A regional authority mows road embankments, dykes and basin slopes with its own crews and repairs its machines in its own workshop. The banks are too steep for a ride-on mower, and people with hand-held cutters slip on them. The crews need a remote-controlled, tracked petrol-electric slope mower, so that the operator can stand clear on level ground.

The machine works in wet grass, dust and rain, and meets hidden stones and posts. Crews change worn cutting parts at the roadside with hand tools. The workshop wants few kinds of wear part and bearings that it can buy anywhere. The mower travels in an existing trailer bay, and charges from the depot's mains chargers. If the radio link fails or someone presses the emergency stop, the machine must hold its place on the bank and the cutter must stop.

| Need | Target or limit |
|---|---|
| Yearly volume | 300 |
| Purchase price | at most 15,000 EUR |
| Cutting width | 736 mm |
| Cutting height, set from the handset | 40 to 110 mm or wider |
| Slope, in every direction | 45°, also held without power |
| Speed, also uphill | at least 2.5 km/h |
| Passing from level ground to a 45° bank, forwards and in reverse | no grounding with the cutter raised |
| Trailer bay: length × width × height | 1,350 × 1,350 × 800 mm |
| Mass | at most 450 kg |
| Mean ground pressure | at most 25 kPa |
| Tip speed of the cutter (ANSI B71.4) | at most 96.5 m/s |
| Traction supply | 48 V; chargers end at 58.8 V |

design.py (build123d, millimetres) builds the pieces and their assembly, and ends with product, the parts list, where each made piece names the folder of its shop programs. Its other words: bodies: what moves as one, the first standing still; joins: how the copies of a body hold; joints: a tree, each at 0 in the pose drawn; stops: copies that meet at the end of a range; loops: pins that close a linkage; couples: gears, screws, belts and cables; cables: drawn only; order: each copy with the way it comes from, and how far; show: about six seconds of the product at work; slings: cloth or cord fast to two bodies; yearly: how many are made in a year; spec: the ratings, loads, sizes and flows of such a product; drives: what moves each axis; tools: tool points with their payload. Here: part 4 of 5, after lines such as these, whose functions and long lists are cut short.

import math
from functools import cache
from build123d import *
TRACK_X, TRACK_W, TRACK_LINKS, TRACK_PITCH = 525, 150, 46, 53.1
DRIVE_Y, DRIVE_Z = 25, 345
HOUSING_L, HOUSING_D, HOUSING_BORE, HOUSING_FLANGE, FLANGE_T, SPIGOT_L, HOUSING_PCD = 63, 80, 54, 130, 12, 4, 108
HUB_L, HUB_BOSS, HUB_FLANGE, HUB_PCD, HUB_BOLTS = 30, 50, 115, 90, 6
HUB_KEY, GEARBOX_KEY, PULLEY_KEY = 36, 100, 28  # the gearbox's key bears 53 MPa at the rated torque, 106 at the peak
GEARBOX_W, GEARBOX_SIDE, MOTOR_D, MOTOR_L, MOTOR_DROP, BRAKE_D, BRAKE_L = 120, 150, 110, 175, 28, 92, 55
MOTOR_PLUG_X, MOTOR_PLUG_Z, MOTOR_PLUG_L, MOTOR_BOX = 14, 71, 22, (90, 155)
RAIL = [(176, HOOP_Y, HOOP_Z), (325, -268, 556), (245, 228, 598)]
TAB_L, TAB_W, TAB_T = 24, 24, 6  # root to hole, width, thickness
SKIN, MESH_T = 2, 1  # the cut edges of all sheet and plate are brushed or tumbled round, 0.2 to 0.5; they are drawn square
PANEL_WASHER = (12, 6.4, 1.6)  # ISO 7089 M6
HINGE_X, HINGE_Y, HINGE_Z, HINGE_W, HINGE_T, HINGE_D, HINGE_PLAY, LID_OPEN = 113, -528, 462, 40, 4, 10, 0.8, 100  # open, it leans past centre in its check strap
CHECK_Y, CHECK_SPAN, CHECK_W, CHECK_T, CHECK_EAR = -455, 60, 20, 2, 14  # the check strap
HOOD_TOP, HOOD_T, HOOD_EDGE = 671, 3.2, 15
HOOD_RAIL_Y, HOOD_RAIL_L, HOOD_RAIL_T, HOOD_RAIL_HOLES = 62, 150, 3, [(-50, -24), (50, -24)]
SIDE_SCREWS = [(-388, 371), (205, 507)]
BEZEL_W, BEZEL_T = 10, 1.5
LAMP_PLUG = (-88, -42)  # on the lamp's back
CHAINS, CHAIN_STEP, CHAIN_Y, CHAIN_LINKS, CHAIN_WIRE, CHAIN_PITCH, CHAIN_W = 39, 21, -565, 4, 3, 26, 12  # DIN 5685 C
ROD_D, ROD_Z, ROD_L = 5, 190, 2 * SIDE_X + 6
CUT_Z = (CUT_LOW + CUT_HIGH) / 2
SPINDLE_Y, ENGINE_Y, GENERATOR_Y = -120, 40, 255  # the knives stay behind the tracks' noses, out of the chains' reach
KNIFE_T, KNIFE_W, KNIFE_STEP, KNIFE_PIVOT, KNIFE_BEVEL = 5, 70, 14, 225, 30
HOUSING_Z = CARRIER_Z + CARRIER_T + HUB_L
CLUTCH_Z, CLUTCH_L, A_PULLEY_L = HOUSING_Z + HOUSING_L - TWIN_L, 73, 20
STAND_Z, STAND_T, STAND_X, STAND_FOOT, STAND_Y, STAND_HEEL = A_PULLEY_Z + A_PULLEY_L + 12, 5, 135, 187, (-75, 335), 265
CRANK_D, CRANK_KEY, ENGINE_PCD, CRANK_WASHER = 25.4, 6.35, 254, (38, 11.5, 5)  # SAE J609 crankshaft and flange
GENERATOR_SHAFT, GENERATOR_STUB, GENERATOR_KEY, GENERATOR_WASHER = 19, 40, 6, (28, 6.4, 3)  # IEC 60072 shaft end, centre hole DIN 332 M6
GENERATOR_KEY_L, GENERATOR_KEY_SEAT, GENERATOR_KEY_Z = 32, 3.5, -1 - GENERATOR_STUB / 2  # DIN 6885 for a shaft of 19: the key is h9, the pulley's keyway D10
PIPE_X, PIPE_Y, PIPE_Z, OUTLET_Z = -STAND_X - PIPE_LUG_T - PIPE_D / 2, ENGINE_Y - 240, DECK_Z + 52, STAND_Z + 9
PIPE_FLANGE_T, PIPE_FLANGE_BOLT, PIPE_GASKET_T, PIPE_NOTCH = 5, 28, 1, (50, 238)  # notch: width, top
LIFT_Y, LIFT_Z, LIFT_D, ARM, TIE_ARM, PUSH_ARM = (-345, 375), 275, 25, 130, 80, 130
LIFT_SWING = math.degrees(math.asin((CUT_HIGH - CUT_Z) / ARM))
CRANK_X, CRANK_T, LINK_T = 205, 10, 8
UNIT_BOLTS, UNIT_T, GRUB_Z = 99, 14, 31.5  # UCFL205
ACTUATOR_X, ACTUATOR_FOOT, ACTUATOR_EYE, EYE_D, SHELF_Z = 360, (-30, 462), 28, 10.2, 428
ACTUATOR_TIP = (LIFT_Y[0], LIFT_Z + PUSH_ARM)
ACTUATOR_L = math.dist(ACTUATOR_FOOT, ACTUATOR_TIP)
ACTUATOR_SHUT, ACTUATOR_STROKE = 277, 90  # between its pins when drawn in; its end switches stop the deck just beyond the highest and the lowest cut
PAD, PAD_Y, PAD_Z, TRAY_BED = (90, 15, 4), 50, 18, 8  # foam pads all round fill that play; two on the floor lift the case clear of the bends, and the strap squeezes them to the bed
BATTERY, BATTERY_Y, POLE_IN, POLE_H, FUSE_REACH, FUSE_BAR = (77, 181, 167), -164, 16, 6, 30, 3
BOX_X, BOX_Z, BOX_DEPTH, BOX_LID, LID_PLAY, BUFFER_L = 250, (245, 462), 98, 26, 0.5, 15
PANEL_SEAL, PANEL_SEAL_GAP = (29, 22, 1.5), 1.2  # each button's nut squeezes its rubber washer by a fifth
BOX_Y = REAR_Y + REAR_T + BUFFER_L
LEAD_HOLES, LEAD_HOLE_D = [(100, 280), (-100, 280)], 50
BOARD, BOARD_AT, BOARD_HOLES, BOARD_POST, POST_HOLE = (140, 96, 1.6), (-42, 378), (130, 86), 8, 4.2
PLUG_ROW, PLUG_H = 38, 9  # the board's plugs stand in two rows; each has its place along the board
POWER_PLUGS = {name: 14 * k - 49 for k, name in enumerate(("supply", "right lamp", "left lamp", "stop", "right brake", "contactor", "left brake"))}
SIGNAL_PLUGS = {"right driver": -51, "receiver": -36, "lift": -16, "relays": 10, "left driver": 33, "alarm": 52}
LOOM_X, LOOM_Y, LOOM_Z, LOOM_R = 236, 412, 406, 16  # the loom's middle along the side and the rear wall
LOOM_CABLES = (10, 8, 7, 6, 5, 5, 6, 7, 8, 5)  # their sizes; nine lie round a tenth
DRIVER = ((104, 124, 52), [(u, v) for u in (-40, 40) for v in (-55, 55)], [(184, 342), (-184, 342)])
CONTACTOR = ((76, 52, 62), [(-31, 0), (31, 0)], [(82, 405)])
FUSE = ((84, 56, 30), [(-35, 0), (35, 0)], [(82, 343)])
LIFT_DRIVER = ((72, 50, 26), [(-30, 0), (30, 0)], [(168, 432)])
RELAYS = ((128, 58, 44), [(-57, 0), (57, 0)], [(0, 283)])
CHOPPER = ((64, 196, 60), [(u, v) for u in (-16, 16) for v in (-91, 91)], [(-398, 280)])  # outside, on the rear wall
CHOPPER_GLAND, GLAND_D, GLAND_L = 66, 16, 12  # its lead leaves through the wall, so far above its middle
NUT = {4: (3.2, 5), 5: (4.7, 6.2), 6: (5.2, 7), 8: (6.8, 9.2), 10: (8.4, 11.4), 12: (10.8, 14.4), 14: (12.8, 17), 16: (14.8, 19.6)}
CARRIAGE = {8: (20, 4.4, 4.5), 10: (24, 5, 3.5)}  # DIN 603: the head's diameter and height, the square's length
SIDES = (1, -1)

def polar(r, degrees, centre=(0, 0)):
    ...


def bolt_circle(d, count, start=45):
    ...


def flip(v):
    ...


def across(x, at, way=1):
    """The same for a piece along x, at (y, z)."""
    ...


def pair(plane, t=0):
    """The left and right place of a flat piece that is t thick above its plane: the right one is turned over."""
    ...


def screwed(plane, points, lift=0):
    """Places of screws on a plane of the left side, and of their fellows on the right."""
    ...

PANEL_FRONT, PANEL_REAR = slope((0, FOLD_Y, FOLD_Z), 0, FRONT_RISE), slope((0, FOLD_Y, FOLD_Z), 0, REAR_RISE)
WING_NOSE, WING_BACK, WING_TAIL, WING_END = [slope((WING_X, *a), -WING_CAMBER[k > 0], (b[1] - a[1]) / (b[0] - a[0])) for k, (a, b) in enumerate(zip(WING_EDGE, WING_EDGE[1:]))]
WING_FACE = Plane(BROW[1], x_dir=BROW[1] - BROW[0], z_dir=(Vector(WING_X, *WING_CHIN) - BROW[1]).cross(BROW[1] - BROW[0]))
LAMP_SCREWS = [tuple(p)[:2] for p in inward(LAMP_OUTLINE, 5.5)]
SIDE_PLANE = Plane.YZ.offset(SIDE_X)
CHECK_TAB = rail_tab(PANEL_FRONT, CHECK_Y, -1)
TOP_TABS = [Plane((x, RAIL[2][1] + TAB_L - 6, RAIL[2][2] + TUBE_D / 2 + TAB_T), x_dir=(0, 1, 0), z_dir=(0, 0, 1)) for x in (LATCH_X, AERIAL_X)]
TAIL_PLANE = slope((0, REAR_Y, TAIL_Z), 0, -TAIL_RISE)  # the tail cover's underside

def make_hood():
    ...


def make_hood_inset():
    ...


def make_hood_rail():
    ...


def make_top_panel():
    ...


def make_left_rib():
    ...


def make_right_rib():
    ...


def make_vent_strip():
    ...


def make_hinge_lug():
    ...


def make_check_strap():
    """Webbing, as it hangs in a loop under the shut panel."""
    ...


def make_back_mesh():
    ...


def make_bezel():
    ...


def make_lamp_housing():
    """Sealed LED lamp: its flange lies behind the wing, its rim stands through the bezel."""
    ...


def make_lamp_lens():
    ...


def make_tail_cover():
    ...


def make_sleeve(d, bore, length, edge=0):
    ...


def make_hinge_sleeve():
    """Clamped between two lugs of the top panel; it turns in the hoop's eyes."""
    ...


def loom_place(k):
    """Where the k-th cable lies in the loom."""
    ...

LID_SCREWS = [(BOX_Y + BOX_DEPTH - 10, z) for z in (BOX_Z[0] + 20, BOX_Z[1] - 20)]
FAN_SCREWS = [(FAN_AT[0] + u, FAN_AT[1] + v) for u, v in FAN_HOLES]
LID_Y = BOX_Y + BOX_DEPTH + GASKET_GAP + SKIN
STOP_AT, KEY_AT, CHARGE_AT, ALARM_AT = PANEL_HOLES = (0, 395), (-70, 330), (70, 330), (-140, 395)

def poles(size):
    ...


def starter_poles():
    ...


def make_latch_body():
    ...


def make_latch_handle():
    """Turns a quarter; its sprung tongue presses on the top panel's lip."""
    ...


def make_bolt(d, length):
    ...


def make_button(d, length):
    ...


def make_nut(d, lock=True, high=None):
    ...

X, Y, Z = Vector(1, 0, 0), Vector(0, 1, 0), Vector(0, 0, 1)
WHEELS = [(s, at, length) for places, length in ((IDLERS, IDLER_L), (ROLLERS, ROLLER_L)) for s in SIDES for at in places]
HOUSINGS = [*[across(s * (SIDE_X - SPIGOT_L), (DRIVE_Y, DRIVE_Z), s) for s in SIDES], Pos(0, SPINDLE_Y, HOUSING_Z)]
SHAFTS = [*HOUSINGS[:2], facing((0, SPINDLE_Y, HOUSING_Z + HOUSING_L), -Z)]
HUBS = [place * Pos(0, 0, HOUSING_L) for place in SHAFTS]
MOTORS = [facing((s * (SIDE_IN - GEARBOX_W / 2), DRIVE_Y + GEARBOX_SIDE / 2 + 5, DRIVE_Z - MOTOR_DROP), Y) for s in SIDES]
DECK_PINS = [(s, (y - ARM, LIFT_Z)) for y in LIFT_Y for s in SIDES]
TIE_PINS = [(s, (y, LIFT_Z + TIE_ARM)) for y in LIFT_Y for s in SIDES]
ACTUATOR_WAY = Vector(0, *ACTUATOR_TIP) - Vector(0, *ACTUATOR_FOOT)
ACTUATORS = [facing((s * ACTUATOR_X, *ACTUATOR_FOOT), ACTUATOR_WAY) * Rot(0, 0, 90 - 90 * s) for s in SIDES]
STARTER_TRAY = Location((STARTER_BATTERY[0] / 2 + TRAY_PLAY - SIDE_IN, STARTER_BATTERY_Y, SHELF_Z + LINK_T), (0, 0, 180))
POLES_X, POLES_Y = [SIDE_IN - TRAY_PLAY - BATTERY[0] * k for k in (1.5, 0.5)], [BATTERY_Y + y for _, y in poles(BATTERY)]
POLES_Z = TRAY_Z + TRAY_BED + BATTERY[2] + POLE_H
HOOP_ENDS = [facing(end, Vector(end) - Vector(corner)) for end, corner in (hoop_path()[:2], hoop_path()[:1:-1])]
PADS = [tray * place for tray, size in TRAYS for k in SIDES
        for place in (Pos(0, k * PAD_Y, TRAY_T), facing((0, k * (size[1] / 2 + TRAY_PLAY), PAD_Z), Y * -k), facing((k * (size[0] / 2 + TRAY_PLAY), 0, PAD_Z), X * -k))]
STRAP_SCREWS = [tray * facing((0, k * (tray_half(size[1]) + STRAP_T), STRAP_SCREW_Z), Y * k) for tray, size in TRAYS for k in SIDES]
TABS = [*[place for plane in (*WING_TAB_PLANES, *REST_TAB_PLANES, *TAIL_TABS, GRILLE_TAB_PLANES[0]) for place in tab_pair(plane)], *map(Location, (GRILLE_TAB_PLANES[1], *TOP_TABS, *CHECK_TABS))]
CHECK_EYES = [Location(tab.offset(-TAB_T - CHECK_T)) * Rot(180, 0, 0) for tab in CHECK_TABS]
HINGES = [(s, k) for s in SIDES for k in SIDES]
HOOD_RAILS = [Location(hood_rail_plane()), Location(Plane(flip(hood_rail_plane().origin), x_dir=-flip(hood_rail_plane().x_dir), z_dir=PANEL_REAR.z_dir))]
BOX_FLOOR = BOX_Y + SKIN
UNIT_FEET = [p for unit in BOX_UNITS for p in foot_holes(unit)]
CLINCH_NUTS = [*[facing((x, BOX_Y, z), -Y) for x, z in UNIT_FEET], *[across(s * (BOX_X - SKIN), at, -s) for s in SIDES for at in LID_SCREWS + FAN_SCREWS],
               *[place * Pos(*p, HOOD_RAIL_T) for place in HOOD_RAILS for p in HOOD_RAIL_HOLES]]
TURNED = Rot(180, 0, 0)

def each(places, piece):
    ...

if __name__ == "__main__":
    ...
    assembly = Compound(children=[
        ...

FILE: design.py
        *each(pair(WING_BACK.offset(-SKIN - MESH_T), MESH_T), make_back_mesh()),  # Back mesh
        *each(pair(WING_FACE, BEZEL_T), make_bezel()),  # Bezel
        Location(WING_FACE) * make_lamp_housing(),  # Left lamp-1
        Location(WING_FACE) * make_lamp_lens(),  # Left lamp lens-1
        pair(WING_FACE)[1] * mirror(make_lamp_housing(), Plane.XY),  # Right lamp-1
        pair(WING_FACE)[1] * mirror(make_lamp_lens(), Plane.XY),  # Right lamp lens-1
        *each(screwed(WING_FACE, LAMP_SCREWS, BEZEL_T), make_button(3, 10)),  # Lamp screw
        *each([place * Pos(0, 0, SKIN) for place in TABS[:6]], make_sleeve(*PANEL_WASHER)),  # Wing washer
        *each([place * Pos(0, 0, SKIN + PANEL_WASHER[2]) for place in TABS[:6]], make_button(6, 10)),  # Wing screw
        *each(screwed(SIDE_PLANE, SIDE_SCREWS, SKIN), make_button(6, 10)),  # Side screw
        Pos() * make_tail_cover(),  # Tail cover-1
        *each([place * Pos(0, 0, SKIN) for place in TABS[10:14]], make_button(6, 8)),  # Tail screw
        Pos() * make_top_panel(),  # Top panel-1
        Pos() * make_vent_strip(),  # Vent strip-1
        Pos() * make_left_rib(),  # Left rib-1
        Pos() * make_right_rib(),  # Right rib-1
        *each([across(s * HINGE_X + k * (HINGE_W + HINGE_T) / 2 - HINGE_T / 2, (HINGE_Y, HINGE_Z)) for s, k in HINGES], make_hinge_lug()),  # Hinge lug
        *each([across(s * HINGE_X - HINGE_W / 2, (HINGE_Y, HINGE_Z)) for s in SIDES], make_hinge_sleeve()),  # Hinge sleeve
        *each([across(s * (HINGE_X - HINGE_W / 2 - HINGE_T), (HINGE_Y, HINGE_Z), -s) for s in SIDES], make_bolt(6, 60)),  # Hinge bolt
        *each([across(s * (HINGE_X + HINGE_W / 2 + HINGE_T), (HINGE_Y, HINGE_Z), s) for s in SIDES], make_nut(6)),  # Hinge nut
        Location(CHECK_TAB.offset(-TAB_T)) * make_check_strap(),  # Check strap-1
        *each(CHECK_EYES, make_sleeve(*PANEL_WASHER)),  # Check washer
        *each([place * Pos(0, 0, PANEL_WASHER[2]) for place in CHECK_EYES], make_button(6, 8)),  # Check screw
        Pos() * make_hood(),  # Hood-1
        Pos(0, 0, HOOD_TOP - HOOD_T - MESH_T) * make_hood_inset(),  # Hood inset-1
        *each(HOOD_RAILS, make_hood_rail()),  # Hood rail
        *each([place * Pos(*p, -SKIN) * TURNED for place in HOOD_RAILS for p in HOOD_RAIL_HOLES], make_button(4, 10)),  # Hood screw
        Location(TOP_TABS[0]) * make_latch_body(),  # Latch body-1
        Location(TOP_TABS[0]) * make_latch_handle(),  # Latch handle-1
    ])


# ---------------------------------------------------------------- The product
S235, S355, SHEET, FREE, STAINLESS = "mild steel S235", "structural steel S355", "steel DC01", "free-cutting steel 11SMnPb30", "stainless steel 304"
BLACK, GREEN, ZINC = "#161718 paint", "#1d4534 paint", "zinc steel"
MADE = [
    (S355, BLACK, "Side plate, Knife carrier"),
    (S235, BLACK, "Crossbar, Socket, Rear wall, Rear bumper, Gusset, Tab, Battery tray, Starter tray, Tank tray, Tank guard, Actuator shelf, Actuator eye, Loom arm, Loom eye"),
    (S235, BLACK, "Track beam, Abutment, Deck, Baffle, Hanger, Jack lug, Engine stand, Clutch stop"),
    (S235, "#3a3c3e paint", "Side rim"),
    (S235, GREEN, "Hoop, Left rail, Right rail, Cross tube, Rail post, Hinge eye, Hinge lug, Left rib, Right rib"),
    (SHEET, BLACK, "Left corner panel, Right corner panel, Shoulder, Grille, Control box, Box end, Box lid"),
    (SHEET, GREEN, "Left wing, Right wing, Wing side, Top panel, Tail cover"),
    (SHEET, "#5c7a6c paint", "Hood inset"),
    (S235, ZINC, "Yoke, Hood rail, Battery strap, Starter strap, Tank strap, Flap strip, Idler spacer, Roller spacer, Wheel collar"),
    (S355, ZINC, "Lift shaft, Bell crank, Push lever, Tie rod"),
    (FREE, ZINC, "Stay, Standoff, Pivot sleeve, Hinge sleeve, Spindle pulley, Crank pulley, Generator pulley"),
    (STAINLESS, "stainless steel", "Side mesh, Nose mesh, Back mesh, Vent strip, Bezel, Chain rod, Tail pipe, Pipe flange, Pipe lug"),
    (SHEET, "#77806a paint", "Badge plate"),
    ("steel C45", BLACK, "Bearing housing, Roller"),
    ("steel C45", ZINC, "End washer"),
    ("alloy steel 42CrMo4", BLACK, "Hub"),
    ("wear steel 450 HB", BLACK, "Sprocket"),
    ("ductile iron", BLACK, "Idler"),
    ("alloy steel 42CrMo4", "blackened steel", "Drive shaft, Spindle, Knife, Knife bush"),
    ("ASA", "#f1f1ec plastic", "Hood"),
    ("rubber EPDM", "black rubber", "Flap"),
    ("FR4", "green plastic", "Control board"),
]
# Screws that have neither a lock nut nor a locking patch are set with medium threadlocker
STANDARD = {
    "ISO4017 M5x10": "Pole screw", "ISO4017 M6x12": "Stop bolt", "ISO4017 M6x16": "Pulley bolt", "ISO4017 M6x20": "Flap bolt", "ISO4017 M6x60": "Hinge bolt", "ISO4017 M8x25": "Pipe bolt",
    "ISO4017 M10x20": "Carrier bolt",  # it ends inside the hub's flange, clear of the spindle bolts
    "ISO4017 M10x25": "Stay bolt, Hub bolt, Engine bolt", "ISO4017 M10x30": "Spindle bolt, Pivot screw", "ISO4017 M10x35": "Gearbox bolt", "ISO4017 M10x50": "Tension screw", "ISO4017 M10x55": "Beam bolt",
    "ISO4017 M12x20": "Yoke bolt", "ISO4017 M12x70": "Jack screw", "ISO4017 M14x40": "Knife bolt", "ISO7089 M12": "Yoke washer", "ISO7089 M16": "Axle washer", "ISO7089 M6": "Wing washer, Grille washer, Check washer",
    "ISO4035 M10": "Pivot nut, Tension nut", "ISO4035 M12": "Jack nut",
    "ISO7040 M6": "Flap nut, Mount nut, Hinge nut", "ISO7040 M8": "Generator nut", "ISO7040 M10": "Spindle nut, Stand nut, Actuator nut", "ISO7040 M14": "Knife nut, Unit nut", "ISO7040 M16": "Axle nut",
    "ISO7380 M3x8": "Board screw", "ISO7380 M3x10": "Lamp screw", "ISO7380 M4x8": "Converter screw, Chopper screw, Lid screw", "ISO7380 M4x10": "Unit screw, Fan screw, Hood screw", "ISO7380 M5x8": "Strap screw",
    "ISO7380 M6x8": "Grille screw, Tail screw, Check screw", "ISO7380 M6x10": "Wing screw, Side screw", "ISO4026 M6x5": "Grub screw", "STANDOFF M3x8": "Board post",
}
PITCH = {3: 0.5, 4: 0.7, 5: 0.8, 6: 1, 8: 1.25, 10: 1.5, 11.11: 1.27, 12: 1.75, 16: 2, 22: 1.5}


def threads(male, d, z0, z1, places=((0, 0),)):
    return [{"male": male, "d": d, "pitch": PITCH[d], "from": [*p, z0], "to": [*p, z1]} for p in places]


def bought(name, material, finish, grams, **more):
    return {"bought": name, "material": material, "finish": finish, "grams": grams, **more}


GEARMOTOR = "brushless gear motor 48 V 1500 W, 50:1 hypoid, 60 rpm, hollow output 30, Hall sensors, spring brake 12 V 16 W 12 N m, IP65"
ENGINE_NAME = "petrol engine 608 cc 12 kW, upright shaft 25.4, 12 V starter with solenoid, fuel pump, throttle servo"  # with magneto; its muffler has a heat shield and a spark arrester
CLUTCH = "electromagnetic blade clutch 12 V 50 W, 80 N m, with spring brake 12 N m, bore 25.4, twin SPA pulley 112"
GENERATOR_NAME = "permanent-magnet generator 56 V 2500 W, three-phase, shaft 19 x 40"
ACTUATOR_NAME = f"electric linear actuator 12 V, 2500 N, 8 mm/s, stroke {ACTUATOR_STROKE}, pin centres {ACTUATOR_SHUT} to {ACTUATOR_SHUT + ACTUATOR_STROKE}, self-locking, with end switches and potentiometer"
FLANGE_UNIT = "two-bolt flange bearing with a sealed ball insert, bore 25, bolt centres 99"
LATCH = "quarter-turn latch with friction detent, sprung tongue, L handle and stud M6"
PANEL_THREAD = threads(True, 22, -0.5, -13)
UNITS = {
    "Track": bought(f"rubber track {TRACK_W} x 53 x {TRACK_LINKS} with steel cores and cords", "rubber", "#232425 rubber", 15150),
    "Actuator bolt": bought("hexagon bolt ISO 4014 M10 x 45, 8.8", "steel", ZINC, 39, threads=threads(True, 10, -19, -45)),
    "Unit bolt": {"bought": "ISO4017 M14x45", "finish": "blackened steel"},
    "Exhaust bolt": {"bought": "ISO4017 M8x16", "finish": "stainless steel"},
    "Pipe nut": bought("all-metal lock nut ISO 7042 M8", "steel", ZINC, 6, threads=threads(False, 8, 0, NUT[8][0])),
    "Stand bolt": bought("cup square bolt DIN 603 M10 x 25, 8.8", "steel", ZINC, 27, threads=threads(True, 10, -CARRIAGE[10][2] - 1, -25)),
    "Generator bolt": bought("cup square bolt DIN 603 M8 x 30, 8.8", "steel", ZINC, 18, threads=threads(True, 8, -CARRIAGE[8][2] - 1, -30)),
    "Circlip": bought("circlip DIN 471, 30 x 1.5", "spring steel", "blackened steel", 3.3, flexible=True),
    "Support ring": bought("support ring DIN 988 S 30 x 42 x 2.5", "spring steel", "bright steel", 13),
    "Crank washer": bought("hardened clutch washer 11.5 x 38 x 5", "hardened steel", ZINC, 40),
    "Pulley washer": bought("end washer 6.4 x 28 x 3", "steel", ZINC, 14),
    "Pipe washer": bought("large washer ISO 7093 M8, A2", "stainless steel", "stainless steel", 6),
    "Pipe bush": bought("spacer 8.4 x 12 x 4.5, A2", "stainless steel", "stainless steel", 2),
    "Exhaust gasket": bought("exhaust flange gasket, two holes, 1 thick", "graphite on steel", "dark grey paint", 4),
    "End bolt": bought("hexagon bolt ISO 4017 M12 x 30, 8.8, with a thread-locking patch DIN 267-27", "steel", ZINC, 41, threads=threads(True, 12, 0, -30)),
    "Crank bolt": bought("hexagon bolt 7/16-20 UNF x 1 1/2, grade 8, with a thread-locking patch", "steel", ZINC, 40, threads=threads(True, 11.11, 0, -38)),
    "Wheel bearing outer ring": bought("ball bearing 6204-2RS", "bearing steel 100Cr6", "bright steel", 70),
    "Wheel bearing inner ring": bought("ball bearing 6204-2RS", "bearing steel 100Cr6", "bright steel", 36),
    "Main bearing outer ring": bought("ball bearing 6206-2RS C3", "bearing steel 100Cr6", "bright steel", 130),
    "Main bearing inner ring": bought("ball bearing 6206-2RS C3", "bearing steel 100Cr6", "bright steel", 70),
    **{name: bought(f"parallel key DIN6885 A 8 x 7 x {length}", "steel C45", "bright steel", round(0.41 * length)) for name, length in (("Hub key", HUB_KEY), ("Gearbox key", GEARBOX_KEY), ("Pulley key", PULLEY_KEY))},
    "Gearbox": bought(GEARMOTOR, "aluminium case, steel gears", "aluminium", 8000, threads=[t for s in SIDES for t in threads(False, 10, s * GEARBOX_W / 2, s * (GEARBOX_W / 2 - 22), bolt_circle(HOUSING_PCD, 4))]),
    "Gearbox output": bought(GEARMOTOR, "steel", "bright steel", 800),
    "Track motor": bought(GEARMOTOR, "aluminium", "black paint", 6500),
    "Track brake": bought(GEARMOTOR, "steel", ZINC, 1700),
    "Engine": bought(ENGINE_NAME, "aluminium", "aluminium", 35000, threads=threads(False, 10, 0, 28, bolt_circle(ENGINE_PCD, 4))),
    "Engine shroud": bought(ENGINE_NAME, "PP", "black plastic", 1500),
    "Muffler": bought(ENGINE_NAME, "steel", "blackened steel", 2600,
                      threads=threads(False, 8, OUTLET_Z - STAND_Z, OUTLET_Z - STAND_Z + 8, [(PIPE_X, PIPE_Y - ENGINE_Y + s * PIPE_FLANGE_BOLT) for s in SIDES])),
    "Air cleaner": bought(ENGINE_NAME, "PP", "black plastic", 800),
    "Crankshaft": bought(ENGINE_NAME, "steel", "bright steel", 1050, threads=threads(False, 11.11, CLUTCH_Z + 2 - STAND_Z, CLUTCH_Z + 38 - STAND_Z)),
    "Clutch rotor": bought(CLUTCH, "steel", ZINC, 2600),
    "Clutch field": bought(CLUTCH, "steel", "black paint", 1100),
    "Generator": bought(GENERATOR_NAME, "aluminium case, iron and copper", "aluminium", 6500),
    "Generator shaft": bought(GENERATOR_NAME, "steel", "bright steel", 2050, threads=threads(False, 6, -GENERATOR_STUB - 1, 15 - GENERATOR_STUB)),
    "Generator key": bought(f"parallel key DIN6885 A {GENERATOR_KEY} x {GENERATOR_KEY} x {GENERATOR_KEY_L}", "steel C45", "bright steel", 9),
    "Cutter belt": bought("cogged wedge belt XPA 732, 12.7 x 10, of a matched pair", "rubber", "black rubber", 80),
    "Generator belt": bought("cogged V-belt AX, 13 x 8, pitch length 716", "rubber", "black rubber", 80),
    "Pivot bush": bought("flanged plain bush 16 x 18 x 12, flange 24, plastic", "filled pa6 with solid lubricant", "dark grey plastic", 1.2),
    "Flange unit": bought(FLANGE_UNIT, "cast iron", "green paint", 535),
    "Flange unit ring": bought(FLANGE_UNIT, "bearing steel 100Cr6", "bright steel", 86, threads=[{"male": False, "d": 6, "pitch": 1, "from": [16.85, 0, GRUB_Z], "to": [LIFT_D / 2, 0, GRUB_Z]}]),
    "Actuator": bought(ACTUATOR_NAME, "aluminium and zinc", "aluminium", 1500),
    "Actuator rod": bought(ACTUATOR_NAME, "stainless steel", "chrome", 500),
    "Battery": bought("sealed pure-lead AGM battery 12 V 20 Ah, for charging at constant voltage without a current limit, 181 x 77 x 167, poles M5", "ABS", "dark grey plastic", 6100,
                      threads=threads(False, 5, BATTERY[2] + POLE_H, BATTERY[2] + POLE_H - 10, poles(BATTERY))),  # the poles are drawn at both ends
    "Main fuse": bought("battery terminal fuse 80 V 125 A, with its bar and cap", "PA6 and copper", "red plastic", 60),
    "Starter battery": bought("sealed AGM starter battery 12 V 11 Ah, 230 A cold cranking, 150 x 87 x 110, for any position, with a lead fused 30 A", "ABS", "black plastic", 3900),
    "Pad": bought("self-adhesive EPDM foam pad 90 x 15 x 4", "foam", "black rubber", 1),
    "Fuel tank": bought("petrol tank 6 l with cap, rollover vent, pick-up and tap", "HDPE", "black plastic", 900),
    "Converter": bought("DC converter 48 V to 13.8 V, 25 A, IP67, with a remote on/off contact", "aluminium", "aluminium", 600),
    "Regulator": bought("three-phase rectifier and charge regulator 56 V 45 A, temperature-compensated, IP67", "aluminium", "aluminium", 700),
    "Brake chopper": bought("brake chopper with its resistor, on at 60 V, 2 ohm, 1800 W for 60 s, with thermal switch, IP67", "aluminium", "aluminium", 1600),
    "Motor driver": bought("brushless motor driver 48 V, 40 A, 100 A peak, with ready and speed outputs", "aluminium", "black paint", 800),
    "Contactor": bought("DC contactor 48 V 200 A, coil 12 V 8 W, with a precharge resistor 47 ohm 50 W and its lead, fused 0.5 A slow", "PA6", "black plastic", 400),
    "Fuse block": bought("fuse block 80 V with plus and minus bar, fuses 60 A, 15 A and 15 A", "PA6", "black plastic", 160),
    "Relay box": bought("fuse and relay box 12 V, with four change-over relays 30 A, coils 80 ohm, and blade fuses 15 A, 10 A, 7.5 A and 7.5 A", "PA6", "black plastic", 260),
    "Filter fan": bought("filter fan unit with two fans 48 V 2.5 W, 40 m3/h, IP54, with a lead fused 1 A", "ABS", "black plastic", 190),
    "Exit filter": bought("louvred exit filter with its mat, IP54", "ABS", "black plastic", 70),
    "Lift driver": bought("dual H-bridge motor driver 12 V 15 A", "aluminium", "blue plastic", 90),
    "Receiver": bought("radio receiver 2.4 GHz, 5 V, SBUS, with fail-safe", "ABS", "black plastic", 20),
    "Rubber mount": bought("rubber buffer 20 x 15, two studs M6", "rubber", "black rubber", 16, threads=threads(True, 6, 0, -14) + threads(True, 6, BUFFER_L, BUFFER_L + 12)),
    "Grommet": bought("rubber grommet for a 50 mm hole, 5 mm panel", "rubber EPDM", "black rubber", 6),
    "Cable entry": bought("split sealing grommet for a 50 mm hole, ten cables of 5 to 10, which are laid in with their plugs on", "rubber EPDM", "black rubber", 30),
    "Gasket": bought("self-adhesive EPDM foam strip 12 x 9", "foam", "black rubber", 22),
    "Clinch nut": bought("blind self-clinching nut M4, for a hole of 5.4", "steel", ZINC, 2, threads=threads(False, 4, -0.9, 6.2)),
    "Tube plug": bought("ribbed plug for tube dia. 38 x 1-2.5", "polyethylene", "black plastic", 7),
    "Emergency stop": bought("emergency stop button 22 mm, 40 mm head, twist release, 2 NC, 10 A, IP65", "PA6", "red plastic", 56, threads=PANEL_THREAD),
    "Key switch": bought("key selector switch 22 mm, 3 NO, 16 A, IP65", "PA6", "chrome", 60, threads=PANEL_THREAD),
    "Charging socket": bought("charging socket 22 mm, 3 poles, 10 A, with cap, IP65", "PA6", "black plastic", 30, threads=PANEL_THREAD),
    "Alarm": bought("panel sounder 22 mm, 12 V 30 mA, 90 dB, IP65", "PA6", "black plastic", 20, threads=PANEL_THREAD),
    "Panel seal": bought("flat rubber washer 22 x 29 x 1.5", "rubber EPDM", "black rubber", 0.5),
    "Panel nut": bought("panel nut M22 x 1.5", "PA6", "grey plastic", 4, threads=threads(False, 22, 0, 6)),
    "Aerial": bought("stub aerial 2.4 GHz with stud M6", "ABS", "dark grey plastic", 25, threads=threads(True, 6, 0, -TAB_T - 2)),
    "Chain": bought(f"link chain DIN5685-C 3 x 26, {CHAIN_LINKS} links, 55 kg, zinc-plated", "mild steel", ZINC, 15),
    "Rod cap": bought("domed spring cap, pushed on a rod of 5", "spring steel", ZINC, 1),
    **{f"{side} lamp": bought(f"{side.lower()} LED headlamp 12 V 9 W, IP67", "aluminium", "aluminium", 180, threads=threads(False, 3, -s * SKIN, -s * (SKIN + 7), LAMP_SCREWS)) for side, s in (("Left", 1), ("Right", -1))},
    **{f"{side} lamp lens": bought(f"{side.lower()} LED headlamp 12 V 9 W, IP67", "PC", "#9a9ca0 plastic", 15) for side in ("Left", "Right")},
    "Check strap": bought(f"check strap of polyester webbing {CHECK_W} x {CHECK_T}, two eyelets, 5 kN", "webbing", "black fabric", 12),
    "Latch body": bought(LATCH, "zinc", "grey paint", 40, threads=threads(True, 6, 0, -TAB_T - 2)),
    "Latch handle": bought(LATCH, "zinc", "black paint", 110),
}


def of(piece, *numbers):
    return [f"{piece}-{n}" for n in numbers]


def batch(piece, count, k=0):
    """The k-th set of so many copies."""
    return of(piece, *range(k * count + 1, (k + 1) * count + 1))


def put(copies, way=None, travel=60):
    step = {"put": copies.split(", ") if isinstance(copies, str) else copies}
    if isinstance(way, list):
        return {**step, "path": [list(v) for v in way]}
    return step if way is None else {**step, "from": list(Vector(way).normalized()), "travel": travel}


def z_of(place):
    return Plane(place).z_dir


def wheel_name(w):
    return f"{('left', 'right')[w // 2 % 2]} {('front', 'rear')[w % 2]} {('idler', 'roller')[w // 4]}"


def wheel_copy(w):
    return f"{('Idler', 'Roller')[w // 4]}-{w % 4 + 1}"


def bearing(kind, n):
    return [f"{kind} bearing outer ring-{n}", f"{kind} bearing inner ring-{n}"]


def wheel_steps(w):
    return {"group": wheel_name(w), "steps": [
        put(wheel_copy(w)), put(bearing("Wheel", 2 * w + 1), X), put(f"{('Idler', 'Roller')[w // 4]} spacer-{w % 4 + 1}", -X, 130), put(bearing("Wheel", 2 * w + 2), -X),
        put(f"Wheel collar-{2 * w + 1}", X, 20), put(f"Wheel collar-{2 * w + 2}", -X, 20)]}


def beam_steps(k):
    """One track beam with its wheels, built on the bench and bolted to the frame."""
    out, side = X * SIDES[k], ("left", "right")[k]
    idlers, rollers = (2 * k, 2 * k + 1), (2 * k + 4, 2 * k + 5)
    steps = [put(f"Track beam-{k + 1}"), put(batch("Abutment", 2, k), -Z, 150), put(batch("Stay", 5, k), -Z, 130), put(batch("Stay bolt", 5, k), out, 40)]
    for w, way in zip(idlers, (-Y, Y)):
        steps += [{"group": f"{wheel_name(w)} yoke", "steps": [put(f"Jack screw-{w + 1}"), put(f"Jack nut-{w + 1}", way, 80), put(f"Yoke-{w + 1}", way, 60)]},
                  put(f"@{wheel_name(w)} yoke", way, 200)]
    for w in (*idlers, *rollers):
        steps += [wheel_steps(w), put(f"@{wheel_name(w)}", -Z, 160), put(f"Axle bolt-{w + 1}", out, 180), put(f"Axle washer-{w + 1}", -out, 40), put(f"Axle nut-{w + 1}", -out, 40)]
    return [{"group": f"{side} beam", "steps": [*steps, put(f"Yoke washer-{k + 1}", out, 10), put(f"Yoke bolt-{k + 1}", out, 30)]},
            put(batch("Standoff", 5, k), out, 40), put(f"@{side} beam", out, 200), put(batch("Beam bolt", 5, k), -out, 70)]


def bearing_unit_steps(k, name, shaft, ring, tail_key):
    """One bearing is pressed on the shaft, which slides into the housing; the other is pressed on by its inner ring."""
    way = z_of(HOUSINGS[k])
    return {"group": name, "steps": [
        put(f"Bearing housing-{k + 1}"), {"group": f"{name} shaft", "steps": [put(shaft), put(bearing("Main", 2 * k + 2), way, 90)]}, put(f"@{name} shaft", way, 220),
        put(bearing("Main", 2 * k + 1), -way, 150), put(ring, -z_of(SHAFTS[k]), 130), put([f"Hub key-{k + 1}", tail_key], Plane(SHAFTS[k]).x_dir, 20)]}


def hub_steps(k):
    """The hub is warmed, and drawn home by its end bolt."""
    way = z_of(HUBS[k])
    return [put(f"Hub-{k + 1}", way, 120), put(f"End washer-{k + 1}", way, 20), put(f"End bolt-{k + 1}", way, 45)]


def gearmotor(k):
    return [f"{piece}-{k + 1}" for piece in ("Gearbox", "Gearbox output", "Track motor", "Track brake")]


def drive_steps(k):
    out, side = X * SIDES[k], ("left", "right")[k]
    return [bearing_unit_steps(k, f"{side} axle", f"Drive shaft-{k + 1}", f"Circlip-{k + 1}", f"Gearbox key-{k + 1}"), put(f"@{side} axle", out, 160),
            put(gearmotor(k), [out * -260, Z * -500]), put(batch("Gearbox bolt", 4, k), out, 50), *hub_steps(k)]


def track_steps(k):
    """With the sprocket off, the track goes freely over the idlers; the sprocket is hung in its loop and bolted on, and the jack screws tension it."""
    out = X * SIDES[k]
    return [put(f"Sprocket-{k + 1}", out, 90), {"put": [f"Track-{k + 1}"], "in_place": "wound"}, put(batch("Hub bolt", HUB_BOLTS, k), out, 40)]


def lift_shaft_steps(k):
    name = ("front lift shaft", "rear lift shaft")[k]
    steps = [put(f"Lift shaft-{k + 1}")]
    for n, s in zip((2 * k + 1, 2 * k + 2), SIDES):
        steps += [put(f"Bell crank-{n}", X * s, 240), *[put(f"Push lever-{n}", X * s, 90)] * (k == 0)]
    for n, s in zip((2 * k + 1, 2 * k + 2), SIDES):
        steps += [put(f"Pivot bush-{n}", X * -s, 20), put(f"Pivot bush-{n + 4}", X * s, 20), put(f"Pivot sleeve-{n}", X * s, 20), put(f"Pivot sleeve-{n + 4}", X * -s, 20),
                  put(of("Flange unit", n) + of("Flange unit ring", n), X * s, 50), put(f"Grub screw-{n}", Y, 15)]
    bolts = [step for n, s in zip((2 * k, 2 * k + 1), SIDES) for step in (put(batch("Unit bolt", 2, n), X * s, 55), put(batch("Unit nut", 2, n), [X * (-s * 24), Y * -27, Z * -400]))]
    return [{"group": name, "steps": steps}, put(f"@{name}", -Z, 450), *bolts]

def wing_steps(k):
    side, s = ("Left", "Right")[k], SIDES[k]
    face = z_of(screwed(WING_FACE, [(0, 0)])[k])
    return [{"group": f"{side.lower()} wing", "steps": [
        put(f"{side} wing-1"), put(f"Wing side-{k + 1}", (s, 0, -0.6)), put(f"Side mesh-{k + 1}", (-s, 0, -0.3), 30), put(of("Nose mesh", k + 1) + of("Back mesh", k + 1), (-s * 0.3, 0, -1), 40),
        put([f"{side} lamp-1", f"{side} lamp lens-1"], -face, 40), put(f"Bezel-{k + 1}", face, 20), put(batch("Lamp screw", 4, k), face, 20)]},
        put(f"@{side.lower()} wing", (s * 0.3, 0, 1), 250), *[put(f"Wing {piece}-{n + 1}", z_of(TABS[n]), 20) for n in range(k, 6, 2) for piece in ("washer", "screw")], put(batch("Side screw", 2, k), X * s, 15)]


def hood_rail_steps(k):
    name = ("left hood rail", "right hood rail")[k]
    return [{"group": name, "steps": [put(f"Hood rail-{k + 1}"), put(RAIL_NUTS[k], PANEL_REAR.z_dir, 10)]}, put(f"@{name}", -Z, 40)]


ENGINE_COPIES = ["Engine-1", "Engine shroud-1", "Muffler-1", "Air cleaner-1", "Crankshaft-1"]
clinched = iter(batch("Clinch nut", len(CLINCH_NUTS)))
FLOOR_NUTS, END_NUTS, RAIL_NUTS = [next(clinched) for _ in UNIT_FEET], *[[[next(clinched) for _ in holes] for _ in SIDES] for holes in (LID_SCREWS + FAN_SCREWS, HOOD_RAIL_HOLES)]
TAB_HOSTS = [*["Left rail-1", "Right rail-1"] * 5, *of("Rail post", 1, 2) * 2, *["Hoop-1"] * 3, *["Cross tube-1"] * 2, "Left rail-1", "Top panel-1"]
# Tracks and belts are endless: with idlers, stand and generator slid in, they are laid over their wheels
ORDER = [
    # The frame, welded in a jig and coated
    put("Crossbar-1"), put("Hoop-1", Y), put(batch("Side plate", 2), Y, 100), put("Rear wall-1", Y), put("Left corner panel-1, Right corner panel-1", Z, 250),
    put(batch("Side rim", 2), Z), put("Socket-1", X), put("Socket-2", -X),
    *[put(rail, way, 80) for rail, way in (("Left rail-1", Vector(RAIL[1]) - Vector(RAIL[0])), ("Right rail-1", flip(Vector(RAIL[1]) - Vector(RAIL[0]))))],
    put("Cross tube-1", Y), put(batch("Rail post", 2), Z, 300), put(batch("Shoulder", 2), Z, 200), put("Rear bumper-1", Y), put("Gusset-1", X, 30), put("Gusset-2", -X, 30),
    *[put(f"Tab-{n + 1}", Z if host == "Cross tube-1" else Plane(place).x_dir, 30) for n, (place, host) in enumerate(zip(TABS[:-1], TAB_HOSTS))], put(batch("Hinge eye", 4), (0, 0.6, 0.8), 40),
    put(batch("Battery tray", 2), -Z, 260), put("Tank guard-1", Y), put("Tank tray-1", [Z * 10, Y * 250, Z * 450]),
    put("Actuator shelf-1", -X, 200), put("Actuator shelf-2", X, 200), put(batch("Actuator eye", 2), Z, 200), put("Starter tray-1", [Z * 22, Y * -12, X * 260, Y * -30, Z * 250]),
    put("Loom arm-1, Loom eye-1", -X), put("Loom arm-2, Loom eye-2", X),
    # Fittings, drives and undercarriage
    put(batch("Grommet", 4), Y, 15), *[put(f"Tube plug-{k + 1}", [z_of(end) * 14, Y * 60]) for k, end in enumerate(HOOP_ENDS)],
    put("Converter-1, Regulator-1", -Y), put(batch("Converter screw", 8), [Y * -42, Z * -400]), put("Brake chopper-1", Y, 30), put(batch("Chopper screw", 4), Y, 15),
    *drive_steps(0), *drive_steps(1), *beam_steps(0), *beam_steps(1),
    # Batteries and tank
    *[put(f"Pad-{n + 1}", z_of(place), 10) for n, place in enumerate(PADS)], put("Starter battery-1", [Z * 22, X * -2, Z * 250]), put("Starter strap-1", Z, 200),
    *[put(f"Battery-{n}", [Z * 30, X * (-s * 250), Z * 500]) for n, s in ((1, 1), (2, 1), (3, -1), (4, -1))],
    *[put(f"Battery strap-{k + 1}", [Z * 40, X * (-s * 250), Z * 500]) for k, s in enumerate(SIDES)],
    put("Fuel tank-1", [Z * 26, Y * 250, Z * 450]), put("Tank strap-1", [Z * 30, Y * 250, Z * 450]),
    *[put(f"Strap screw-{n + 1}", z_of(place), 12) for n, place in enumerate(STRAP_SCREWS)],
    *[put(f"Main fuse-{k + 1}", [Z * 10, X * (-s * 150), Z * 400]) for k, s in enumerate(SIDES)], put(batch("Pole screw", 2), Z, 20),
    # Control box
    {"group": "control box", "steps": [
        put("Control box-1"), put("Box end-1", X, 20), put("Box end-2", -X, 20), put(batch("Board post", 4) + FLOOR_NUTS, -Y, 15),
        put(END_NUTS[0], -X, 15), put(END_NUTS[1], X, 15), put("Motor driver-1, Motor driver-2, Contactor-1, Fuse block-1, Lift driver-1, Receiver-1, Relay box-1", Y, 120),
        put(batch("Unit screw", len(UNIT_FEET)), Y, 15), put("Control board-1", Y, 120), put(batch("Board screw", 4), Y, 15),
        put("Filter fan-1", X, 20), put(batch("Fan screw", 4), X, 15), put("Exit filter-1", -X, 20), put(batch("Fan screw", 4, 1), -X, 15),
        put(batch("Rubber mount", 4), -Y, 30), put(batch("Mount nut", 4, 1), Y, 15)]},
    put("@control box", [Y * 18, Z * 300]), put(batch("Mount nut", 4), -Y, 15), put(batch("Cable entry", 2), -Y, 30),
    {"group": "box lid", "steps": [put("Box lid-1"), put("Gasket-1", -Y, 40), put(batch("Panel seal", 4), Y, 10),
                                   put("Emergency stop-1, Key switch-1, Charging socket-1, Alarm-1", Y), put(batch("Panel nut", 4), -Y)]},
    put("@box lid", [Y * 21, Z * 50, Y * 80]), put(batch("Lid screw", 2), X, 15), put(batch("Lid screw", 2, 1), -X, 15),
    # Lift
    *lift_shaft_steps(0), *lift_shaft_steps(1),
    *[step for k, s in enumerate(SIDES) for step in (
        put(f"Tie rod-{k + 1}", [X * (s * 3), Y * -1100]), put(of("Pivot screw", k + 5, k + 7), X * -s, 40), put(of("Pivot nut", k + 5, k + 7), X * s, 14),
        put(of("Actuator", k + 1) + of("Actuator rod", k + 1), [Z * 30, X * (-s * 220), Z * 300]), put(of("Actuator bolt", k + 1, k + 3), [X * (-s * 200), Z * 300]), put(of("Actuator nut", k + 1, k + 3), X * s, 20))],
    # The deck with cutter and engine, built on the bench; the frame is lowered over it
    {"group": "deck", "steps": [
        put("Deck-1"), put(batch("Baffle", 2), -Z, 90), put(batch("Hanger", 2) + batch("Jack lug", 2), Z, 30),
        bearing_unit_steps(2, "spindle", "Spindle-1", "Support ring-1", "Pulley key-1"), put("@spindle", Z, 80), put(batch("Spindle bolt", 4), Z, 45), put(batch("Spindle nut", 4), -Z, 25),
        put("Spindle pulley-1", Z, 90), put("End washer-4", Z, 20), put("End bolt-4", Z, 45), *hub_steps(2),
        {"group": "power unit", "steps": [
            put("Engine stand-1"), put("Generator-1, Generator shaft-1", Z), put(batch("Generator bolt", 4), -Z, 40), put(batch("Generator nut", 4), Z, 25),
            put(ENGINE_COPIES, Z, 320), put(batch("Engine bolt", 4), -Z, 40),
            {"group": "tail pipe", "steps": [put("Tail pipe-1"), put("Pipe flange-1", Z, 20), put("Pipe lug-1", X, 20)]}, put("Exhaust gasket-1", -Z, 20), put("@tail pipe", [Z * -3, X * -80]),
            put(batch("Exhaust bolt", 2), -Z, 20), put("Pipe bush-1", -X, 20), put("Pipe washer-1", -X, 20), put("Pipe bolt-1", -X, 30), put("Pipe nut-1", X, 20),
            put("Crank pulley-1", -Z, 110), put("Generator key-1", X, 20), put("Generator pulley-1", -Z), put("Pulley washer-1", -Z, 20), put("Pulley bolt-1", -Z, 30), {"put": ["Generator belt-1"], "in_place": "wound"},
            put("Clutch rotor-1, Clutch field-1", -Z, 90), put("Crank washer-1", -Z, 20), put("Crank bolt-1", -Z, 50), put("Clutch stop-1", -Z), put(batch("Stop bolt", 2), X, 20)]},
        put("@power unit", Y, 450), put(batch("Stand bolt", 4), -Z, 40), *[put(batch("Stand nut", 2, k), [Z * 17, X * (s * 18), Z * 450]) for k, s in enumerate(SIDES)], {"put": batch("Cutter belt", 2), "in_place": "wound"},
        *[step for k in (1, 2) for step in ({"group": f"stand jack {k}", "steps": [put(f"Tension screw-{k}"), put(f"Tension nut-{k}", Y, 50)]}, put(f"@stand jack {k}", -Y, 50))],
        {"group": "rotor", "steps": [put("Knife carrier-1"), put(batch("Knife", 2), -Z, 20), put(batch("Knife bush", 2), -Z, 30), put(batch("Knife bolt", 2), -Z, 55), put(batch("Knife nut", 2), Z, 30)]},
        put("@rotor", -Z, 80), put(batch("Carrier bolt", HUB_BOLTS), -Z, 40),
        *[step for k, way in enumerate((-Y, Y)) for step in (
            put(f"Flap-{k + 1}", way, 20), put(f"Flap strip-{k + 1}", way, 20), put(batch("Flap bolt", 4, k), way, 30), put(batch("Flap nut", 4, k), -way, 15))]]},
    put("@deck", -Z, 620),
    *[step for k, s in enumerate(SIDES) for step in (
        *[put(f"Pivot screw-{k + n}", [X * (s * 40), Y * aside, Z * 150, X * (-s * 130), Z * 300]) for n, aside in ((1, 100), (3, 50))],
        put(of("Pivot nut", k + 1, k + 3), [X * (-s * 12), Z * 150, X * (-s * 80), Y * 60, Z * 300]))],
    *track_steps(0), *track_steps(1),
    # Bodywork
    put(batch("Chain", CHAINS), -Z, 40), put("Chain rod-1", X, ROD_L + 20), put("Rod cap-1", X, 15), put("Rod cap-2", -X, 15),
    {"group": "grille", "steps": [put("Grille-1"), put("Badge plate-1", -Y, 20)]}, put("@grille", -Y), put(batch("Grille washer", 3), -Y, 20), put(batch("Grille screw", 3), -Y, 20),
    put("Check strap-1", [CHECK_TAB.z_dir * -5, X * -150, Z * 300]), *[put(copy, [CHECK_TAB.z_dir * -10, X * -150, Z * 300]) for copy in ("Check washer-1", "Check screw-1")],
    put("Tail cover-1", (0, 0.6, 1), 150), put(batch("Tail screw", 4), TAIL_PLANE.z_dir, 20), put("Aerial-1", Z, 20),
    {"group": "lid", "steps": [
        put("Top panel-1"), put("Vent strip-1", -Z, 30), put("Left rib-1, Right rib-1", -Z, 30), put("Tab-21", -Z, 30), put(batch("Hinge lug", 4), PANEL_FRONT.z_dir, 30),
        {"group": "hood", "steps": [put("Hood-1"), put("Hood inset-1", -Z, 180), *hood_rail_steps(0), *hood_rail_steps(1)]}, put("@hood", Z, 60), put(batch("Hood screw", 4), -PANEL_REAR.z_dir, 20)]},
    put("Hinge sleeve-1", -X), put("Hinge sleeve-2", X), {**put("@lid", Z, 200), "turn": {"at": [0, HINGE_Y, HINGE_Z], "axis": list(X), "angle": 90}},
    put("Hinge bolt-1", -X, 70), put("Hinge bolt-2", X, 70), put("Hinge nut-1", X, 14), put("Hinge nut-2", -X, 14),
    *[put(copy, [CHECK_TAB.z_dir * -45, X * 400]) for copy in ("Check washer-2", "Check screw-2")], *wing_steps(0), *wing_steps(1), put("Latch body-1, Latch handle-1", Z, 20),
]

# MIG welds; the box and the tail pipe are TIG-welded, the meshes and the badge plate spot-welded
WELDS = [
    *[(f"Side plate-{k}", other) for k, corner in ((1, "Left corner panel-1"), (2, "Right corner panel-1"))
      for other in ("Crossbar-1", "Rear wall-1", corner, f"Side rim-{k}", f"Socket-{k}", f"Shoulder-{k}", f"Battery tray-{k}", f"Actuator shelf-{k}", f"Loom arm-{k}")],
    *[("Crossbar-1", other) for other in ("Hoop-1", "Left corner panel-1", "Right corner panel-1", "Tank tray-1")],
    *[("Tank guard-1", other) for other in ("Crossbar-1", "Hoop-1", "Tank tray-1")],
    *[(rail, other) for rail in ("Left rail-1", "Right rail-1") for other in ("Hoop-1", "Cross tube-1")],
    *[(f"Rail post-{k}", other) for k in (1, 2) for other in ("Cross tube-1", "Rear wall-1", f"Shoulder-{k}", f"Loom eye-{k}")],
    *[(gusset, other) for gusset in batch("Gusset", 2) for other in ("Rear wall-1", "Rear bumper-1")], *[(end, "Control box-1") for end in batch("Box end", 2)],
    *zip(batch("Tab", len(TABS)), TAB_HOSTS), *[(eye, "Hoop-1") for eye in batch("Hinge eye", 4)], ("Rear bumper-1", "Rear wall-1"), ("Starter tray-1", "Side plate-2"),
    *zip(batch("Actuator eye", 2), batch("Actuator shelf", 2)), *zip(batch("Abutment", 4), of("Track beam", 1, 1, 2, 2)),
    *[(piece, "Deck-1") for piece in batch("Baffle", 2) + batch("Hanger", 2) + batch("Jack lug", 2)], ("Pipe flange-1", "Tail pipe-1"), ("Pipe lug-1", "Tail pipe-1"),
    *zip(batch("Bell crank", 4) + batch("Push lever", 2), of("Lift shaft", 1, 1, 2, 2, 1, 1)),
    *[(f"{piece}-{k}", wing) for k, wing in ((1, "Left wing-1"), (2, "Right wing-1")) for piece in ("Wing side", "Nose mesh", "Back mesh")], *zip(batch("Side mesh", 2), batch("Wing side", 2)),
    *[(piece, "Top panel-1") for piece in ["Vent strip-1", "Left rib-1", "Right rib-1", *batch("Hinge lug", 4)]], ("Badge plate-1", "Grille-1"),
]
PRESS_FITS = [
    *[(ring, wheel_copy(w)) for w in range(8) for ring in batch("Wheel bearing outer ring", 2, w)],
    *[(ring, shaft) for k, shaft in enumerate(("Drive shaft-1", "Drive shaft-2", "Spindle-1")) for ring in (*batch("Main bearing inner ring", 2, k), f"Hub-{k + 1}")],
    *zip(batch("Pivot bush", 8), batch("Bell crank", 4) * 2),
    # The sheet flows into a groove of each clinched part, the caps hold by teeth, plugs and cable entries by ribs; these are drawn at the size they take when fitted
    *[(copy, "Control box-1") for copy in batch("Board post", 4) + FLOOR_NUTS + batch("Cable entry", 2)],
    *[(nut, f"{piece}-{k + 1}") for piece, nuts in (("Box end", END_NUTS), ("Hood rail", RAIL_NUTS)) for k in (0, 1) for nut in nuts[k]],
    *[(cap, "Chain rod-1") for cap in batch("Rod cap", 2)], *[(copy, "Hoop-1") for copy in batch("Tube plug", 2)],
]
# Polyurethane adhesive in the hood; the gasket and the pads have their own
GLUED = [*[(copy, "Hood-1") for copy in ("Hood inset-1", "Hood rail-1", "Hood rail-2")], ("Gasket-1", "Box lid-1"),
         *zip(batch("Pad", len(PADS)), [wall if n == open_end else tray for tray, wall, open_end in (
             ("Battery tray-1", "Side plate-1", 2), ("Battery tray-2", "Side plate-2", 2), ("Starter tray-1", "Side plate-2", 2), ("Tank tray-1", "Tank guard-1", 5)) for n in range(6)])]


def shaft_body(k):
    return [f"Hub-{k + 1}", f"Hub key-{k + 1}", *batch("Main bearing inner ring", 2, k), f"End washer-{k + 1}", f"End bolt-{k + 1}"]


def lift_shaft_body(k):
    return [f"Lift shaft-{k + 1}", *[copy for piece in ("Bell crank", "Pivot bush", "Flange unit ring", "Grub screw") for copy in batch(piece, 2, k)], *batch("Pivot bush", 2, k + 2)]


def hinge(name, on, moves, at, axis=X, **more):
    return {"name": name, "type": "hinge", "on": on, "moves": moves, "at": list(at), "axis": list(axis), **more}


def actuator_travel(swing):
    return math.dist(ACTUATOR_FOOT, polar(PUSH_ARM, 90 + swing, (LIFT_Y[0], LIFT_Z))) - ACTUATOR_L


STROKE = [round(actuator_travel(s * LIFT_SWING), 1) for s in (-1, 1)]  # drawn in, the deck is up
HANDS = (("left", 0, 1), ("right", 1, -1))
PIVOT_PIECES = ("Pivot sleeve", "Pivot screw", "Pivot nut")
BODIES = {
    "frame": ["Side plate-1"],
    **{f"{side} sprocket": [*shaft_body(k), *batch("Hub bolt", HUB_BOLTS, k), *[f"{piece}-{k + 1}" for piece in ("Sprocket", "Drive shaft", "Circlip", "Gearbox key", "Gearbox output")]] for side, k, _ in HANDS},
    **{wheel_name(w): [wheel_copy(w), *batch("Wheel bearing outer ring", 2, w)] for w in range(8)},
    "front cranks": lift_shaft_body(0) + batch("Push lever", 2),
    "rear cranks": lift_shaft_body(1),
    **{f"{side} tie rod": [f"Tie rod-{k + 1}", *[copy for piece in PIVOT_PIECES for copy in of(piece, k + 5, k + 7)]] for side, k, _ in HANDS},
    **{f"{side} actuator": [f"Actuator-{k + 1}", f"Actuator bolt-{k + 1}", f"Actuator nut-{k + 1}"] for side, k, _ in HANDS},
    **{f"{side} actuator rod": [f"Actuator rod-{k + 1}", f"Actuator bolt-{k + 3}", f"Actuator nut-{k + 3}"] for side, k, _ in HANDS},
    "deck": ["Deck-1", "Bearing housing-3", "Engine stand-1", "Clutch stop-1", "Clutch field-1", "Generator-1", "Generator belt-1", *ENGINE_COPIES[:-1], *batch("Main bearing outer ring", 2, 2),
             "Tail pipe-1", "Pipe flange-1", "Exhaust gasket-1", "Pipe lug-1", "Pipe bush-1", "Pipe washer-1", "Pipe bolt-1", "Pipe nut-1", *batch("Flap bolt", 8), *batch("Flap nut", 8),
             *[copy for piece in ("Baffle", "Hanger", "Jack lug", "Tension screw", "Tension nut", "Stop bolt", "Exhaust bolt", "Cutter belt", "Flap", "Flap strip") for copy in batch(piece, 2)],
             *[copy for piece in ("Spindle bolt", "Spindle nut", "Stand bolt", "Stand nut", "Engine bolt", "Generator bolt", "Generator nut", *PIVOT_PIECES) for copy in batch(piece, 4)]],
    "crankshaft": ["Crankshaft-1", "Crank pulley-1", "Clutch rotor-1", "Crank washer-1", "Crank bolt-1"],
    "generator rotor": ["Generator shaft-1", "Generator key-1", "Generator pulley-1", "Pulley washer-1", "Pulley bolt-1"],
    "cutter": [*shaft_body(2), "Spindle-1", "Pulley key-1", "Support ring-1", "Spindle pulley-1", "End washer-4", "End bolt-4", "Knife carrier-1", *batch("Carrier bolt", HUB_BOLTS),
               *[copy for piece in ("Knife bush", "Knife bolt", "Knife nut") for copy in batch(piece, 2)]],
    "first knife": ["Knife-1"],
    "second knife": ["Knife-2"],
    "lid": ["Top panel-1", "Vent strip-1", "Left rib-1", "Right rib-1", "Tab-21", "Check washer-2", "Check screw-2", "Hood-1", "Hood inset-1", *batch("Hinge lug", 4), *batch("Hood screw", 4), *RAIL_NUTS[0], *RAIL_NUTS[1],
            *[copy for piece in ("Hinge sleeve", "Hinge bolt", "Hinge nut", "Hood rail") for copy in batch(piece, 2)]],
    "latch": ["Latch handle-1"],
}
JOINTS = [
    *[hinge(f"{side} track", "frame", f"{side} sprocket", (s * TRACK_X, DRIVE_Y, DRIVE_Z)) for side, _, s in HANDS],
    *[hinge(wheel_name(w), "frame", wheel_name(w), (s * TRACK_X, *at)) for w, (s, at, _) in enumerate(WHEELS)],
    hinge("front cranks", "frame", "front cranks", (0, LIFT_Y[0], LIFT_Z)),
    hinge("rear cranks", "frame", "rear cranks", (0, LIFT_Y[1], LIFT_Z)),
    hinge("deck", "front cranks", "deck", (0, *DECK_PINS[0][1])),
    *[hinge(f"{side} tie rod", "front cranks", f"{side} tie rod", (s * CRANK_X, *TIE_PINS[0][1])) for side, _, s in HANDS],
    *[hinge(f"{side} actuator", "frame", f"{side} actuator", (s * ACTUATOR_X, *ACTUATOR_FOOT)) for side, _, s in HANDS],
    *[{"name": f"{side} lift", "type": "slide", "on": f"{side} actuator", "moves": f"{side} actuator rod", "at": [s * ACTUATOR_X, *ACTUATOR_FOOT], "axis": list(ACTUATOR_WAY.normalized()), "range": STROKE} for side, _, s in HANDS],
    hinge("engine", "deck", "crankshaft", (0, ENGINE_Y, STAND_Z), Z),
    hinge("generator", "deck", "generator rotor", (0, GENERATOR_Y, STAND_Z), Z),
    hinge("cutter", "deck", "cutter", (0, SPINDLE_Y, HOUSING_Z), Z),
    # Only their speed holds the knives out; they swing back from a stone
    *[hinge(name, "cutter", name, (s * KNIFE_PIVOT, SPINDLE_Y, CUT_Z + KNIFE_STEP), Z, holds_by="load") for name, s in (("first knife", 1), ("second knife", -1))],
    hinge("latch", "frame", "latch", TOP_TABS[0].origin, Z, holds_by=["Latch handle-1", "Latch body-1"]),  # stops inside it end its quarter turn
    hinge("lid", "frame", "lid", (0, HINGE_Y, HINGE_Z), range=[0, LID_OPEN], after={"latch": 90}, holds_by="hand"),
]
LOOPS = [
    {"between": ["deck", "rear cranks"], "at": [0, *DECK_PINS[2][1]], "axis": list(X)},
    *[{"between": [f"{side} tie rod", "rear cranks"], "at": [s * CRANK_X, *TIE_PINS[2][1]], "axis": list(X)} for side, _, s in HANDS],
    *[{"between": [f"{side} actuator rod", "front cranks"], "at": [s * ACTUATOR_X, *ACTUATOR_TIP], "axis": list(X)} for side, _, s in HANDS],
]
COUPLES = [
    *[{"follows": wheel_name(w), "drive": f"{HANDS[w // 2 % 2][0]} track", "between": [wheel_copy(w), f"Sprocket-{w // 2 % 2 + 1}"], "belt": f"Track-{w // 2 % 2 + 1}"} for w in range(8)],
    {"follows": "cutter", "drive": "engine", "between": ["Spindle pulley-1", "Clutch rotor-1"], "belt": "Cutter belt-1"},  # as with the clutch on; off, its pulley is free and braked
    {"follows": "generator", "drive": "engine", "between": ["Generator pulley-1", "Crank pulley-1"], "belt": "Generator belt-1"},
]
# Track: 4.8 N m x 50 x 0.92 = 220 N m at 60 rpm, which is 47 m/min; on 45 degrees, weight asks 180 N m of each, and its brake holds 600.
# The controller ramps both tracks at 0.8 m/s2 at most; facing up 45 degrees with the cutter raised, the machine would rear at 4.1.
# After 50 s of descent it ramps them to a halt, and holds them on their spring brakes while the brake resistor cools.
# Engine: 12 kW at 3300 rpm; two XPA belts, good for 13.6 kW on these pulleys, turn the cutter at 2464 rpm. Lift: an actuator has no brake, but a screw that locks itself
DRIVES = [
    *[{"joint": f"{side} track", "by": [f"Gearbox-{k + 1}", f"Gearbox output-{k + 1}"], "rated": 220, "peak": 440, "speed": 360, "brake": True} for side, k, _ in HANDS],
    *[{"joint": f"{side} lift", "by": [f"Actuator-{k + 1}", f"Actuator rod-{k + 1}"], "rated": 2500, "peak": 2500, "speed": 8, "brake": True} for side, k, _ in HANDS],
    {"joint": "engine", "by": ["Engine-1", "Crankshaft-1"], "rated": 35, "peak": 40, "speed": 19800},
]


def run(body, d, points):
    """A cable's points and directions along straight runs, which meet in bends of 3.4 diameters."""
    points = [Vector(p) for p in points]
    ways = [(b - a).normalized() for a, b in zip(points, points[1:])]
    marks = [(points[0], ways[0])]
    for corner, u, v in zip(points[1:], ways, ways[1:]):
        back = 3.4 * d * math.tan(math.radians(u.get_angle(v) / 2))
        marks += [(corner - u * back, u), (corner + v * back, v)]
    return [[body, [round(c, 2) for c in p], [round(c, 4) for c in way]] for p, way in (*marks, (points[-1], ways[-1]))]


def cable(d, colour, points, body=None, beyond=()):
    """On the frame; where it goes on to a moving body, a free loop lies between the two runs."""
    return {"d": d, "finish": f"{colour} rubber", "through": run("frame", d, points) + (run(body, d, beyond) if body else [])}


def plug(name):
    u, v = (POWER_PLUGS[name], PLUG_ROW) if name in POWER_PLUGS else (SIGNAL_PLUGS[name], -PLUG_ROW)
    return BOARD_AT[0] + u, BOX_Y + BOARD_POST + BOARD[2] + PLUG_H, BOARD_AT[1] - v


def terminal(unit, u=0, v=0, k=0):
    """A point on the face of a unit in the control box; u counts away from the machine's middle."""
    x, z = unit[2][k]
    return x + u * math.copysign(1, x), BOX_FLOOR + unit[0][2], z + v


def arch(a, b, y):
    """From one terminal in the control box to another, at the depth y."""
    return [a, (a[0], y, a[2]), (b[0], y, b[2]), b]


def looped(a, b, y, *corners):
    """The same, round corners (x, z) that give it slack."""
    return [a, (a[0], y, a[2]), *[(x, y, z) for x, z in corners], (b[0], y, b[2]), b]


def lead(s, slot, colour, start, depth, leave, ends=(), **more):
    """From a terminal through the cable entry, up the rear wall and forward along the side as far as leave; with None it leaves at the rear wall."""
    u, v = loom_place(slot)
    x, y, z = s * (LEAD_HOLES[0][0] + u), LOOM_Y + v, LEAD_HOLES[0][1] + v
    side = [] if leave is None else [in_loom(s, slot, y), in_loom(s, slot, leave)]
    return cable(LOOM_CABLES[slot], colour, [*arch(start, (x, y, z), depth), (x, y, LOOM_Z - u), *side, *ends], **more)


def in_loom(s, slot, y):
    u, v = loom_place(slot)
    return s * (LOOM_X + v), y, LOOM_Z - u


def sided(s, *points):
    return [(s * x, y, z) for x, y, z in points]


def back_of(at, deep):
    return at[0], LID_Y + PANEL_SEAL_GAP - deep, at[1]


def spot(place, *point):
    return tuple((place * Pos(*point)).position)


STARTER_POLES = [spot(STARTER_TRAY, x, y, TRAY_BED + z) for x, y, z in starter_poles()]
MOTOR_X, MOTOR_Y, MOTOR_Z = spot(MOTORS[0], 0, -MOTOR_PLUG_Z, MOTOR_BOX[0] - MOTOR_PLUG_L)  # between a motor's two plugs
BRAKE_PLUG, ACTUATOR_PLUG = spot(MOTORS[0], 0, -BRAKE_D / 2 - 10, MOTOR_L + 28), spot(ACTUATORS[0], -83, 0, 47)
LAMP_BACK = [spot(Location(WING_FACE), *LAMP_PLUG, z) for z in (-62, -40)]
FUSE_STUD = (POLES_X[0] - FUSE_REACH - 8, POLES_Y[0], in_loom(1, 8, 0)[2])
PRECHARGE_BEND, PRECHARGE_POLE = (36, 488, 400), back_of((KEY_AT[0], KEY_AT[1] + 7), 45)
CHOPPER_LEAD = (CHOPPER[2][0][0], CHOPPER[2][0][1] + CHOPPER_GLAND)


def side_cables(k):
    s, side = SIDES[k], ("left", "right")[k]
    return [
        *[lead(s, slot, colour, terminal(DRIVER, u, v, k), depth, y, sided(s, (MOTOR_X + x, y, MOTOR_Z), (MOTOR_X + x, MOTOR_Y, MOTOR_Z)))  # motor phases, Hall sensors
          for slot, colour, u, v, depth, x, y in ((0, "orange", 6, -42, 550, -MOTOR_PLUG_X, 136), (2, "grey", -32, -30, 538, MOTOR_PLUG_X, 118))],
        lead(s, 9, "black", plug(f"{side} brake"), (513, 508)[k], BRAKE_PLUG[1], sided(s, Vector(BRAKE_PLUG) + Z * 20, BRAKE_PLUG)),
        lead(s, 4, "black", plug(f"{side} lamp"), (510, 514)[k], -335, sided(s, *LAMP_BACK)),
        lead(s, 3, "black", terminal(LIFT_DRIVER, -s * 8.8, 14), (541, 528)[k], 70, sided(s, (262, 30, 430)), body=f"{side} actuator", beyond=sided(s, Vector(ACTUATOR_PLUG) - X * 14, ACTUATOR_PLUG)),
        lead(s, 8, ("red", "black")[k], (terminal(FUSE, 20, 1), terminal(DRIVER, 19, -6, 1))[k], 551, POLES_Y[0], sided(s, FUSE_STUD)),  # battery plus; minus
        cable(8, "black", sided(s, *[(x, POLES_Y[1] - dy, POLES_Z + dz) for x, dy, dz in zip((POLES_X[0], *POLES_X, POLES_X[1]), (6, 35, 35, 6), (-1, 4, 4, -1))])),  # between two batteries
        lead(s, 1, "red", terminal(FUSE, *((20, -18), (5, -10))[k]), (541, 522)[k], None, sided(s, (243, 400, 396), (243, 420, 322), (275, 420, 322))),  # converter in; regulator plus
        lead(s, 6, ("red", "black")[k], (terminal(RELAYS, 40, -18), terminal(FUSE, -20, -22))[k], (527, 530)[k], None,
             sided(s, (252, 420, 420), (252, 432, 262), (275, 432, 262))),  # converter out, with its on/off wires; regulator minus
        cable(4, "grey", [*arch(plug(f"{side} driver"), ((20, -105)[k], 497, (374, 384)[k]), 497)[:3], (s * (DRIVER[2][0][0] - DRIVER[0][0] / 2), 497, (374, 384)[k])]),
        cable(8, "red", arch(terminal(CONTACTOR, 12, -18 + 24 * (1 - k)), terminal(DRIVER, -6, 6, k), 552)),
    ]
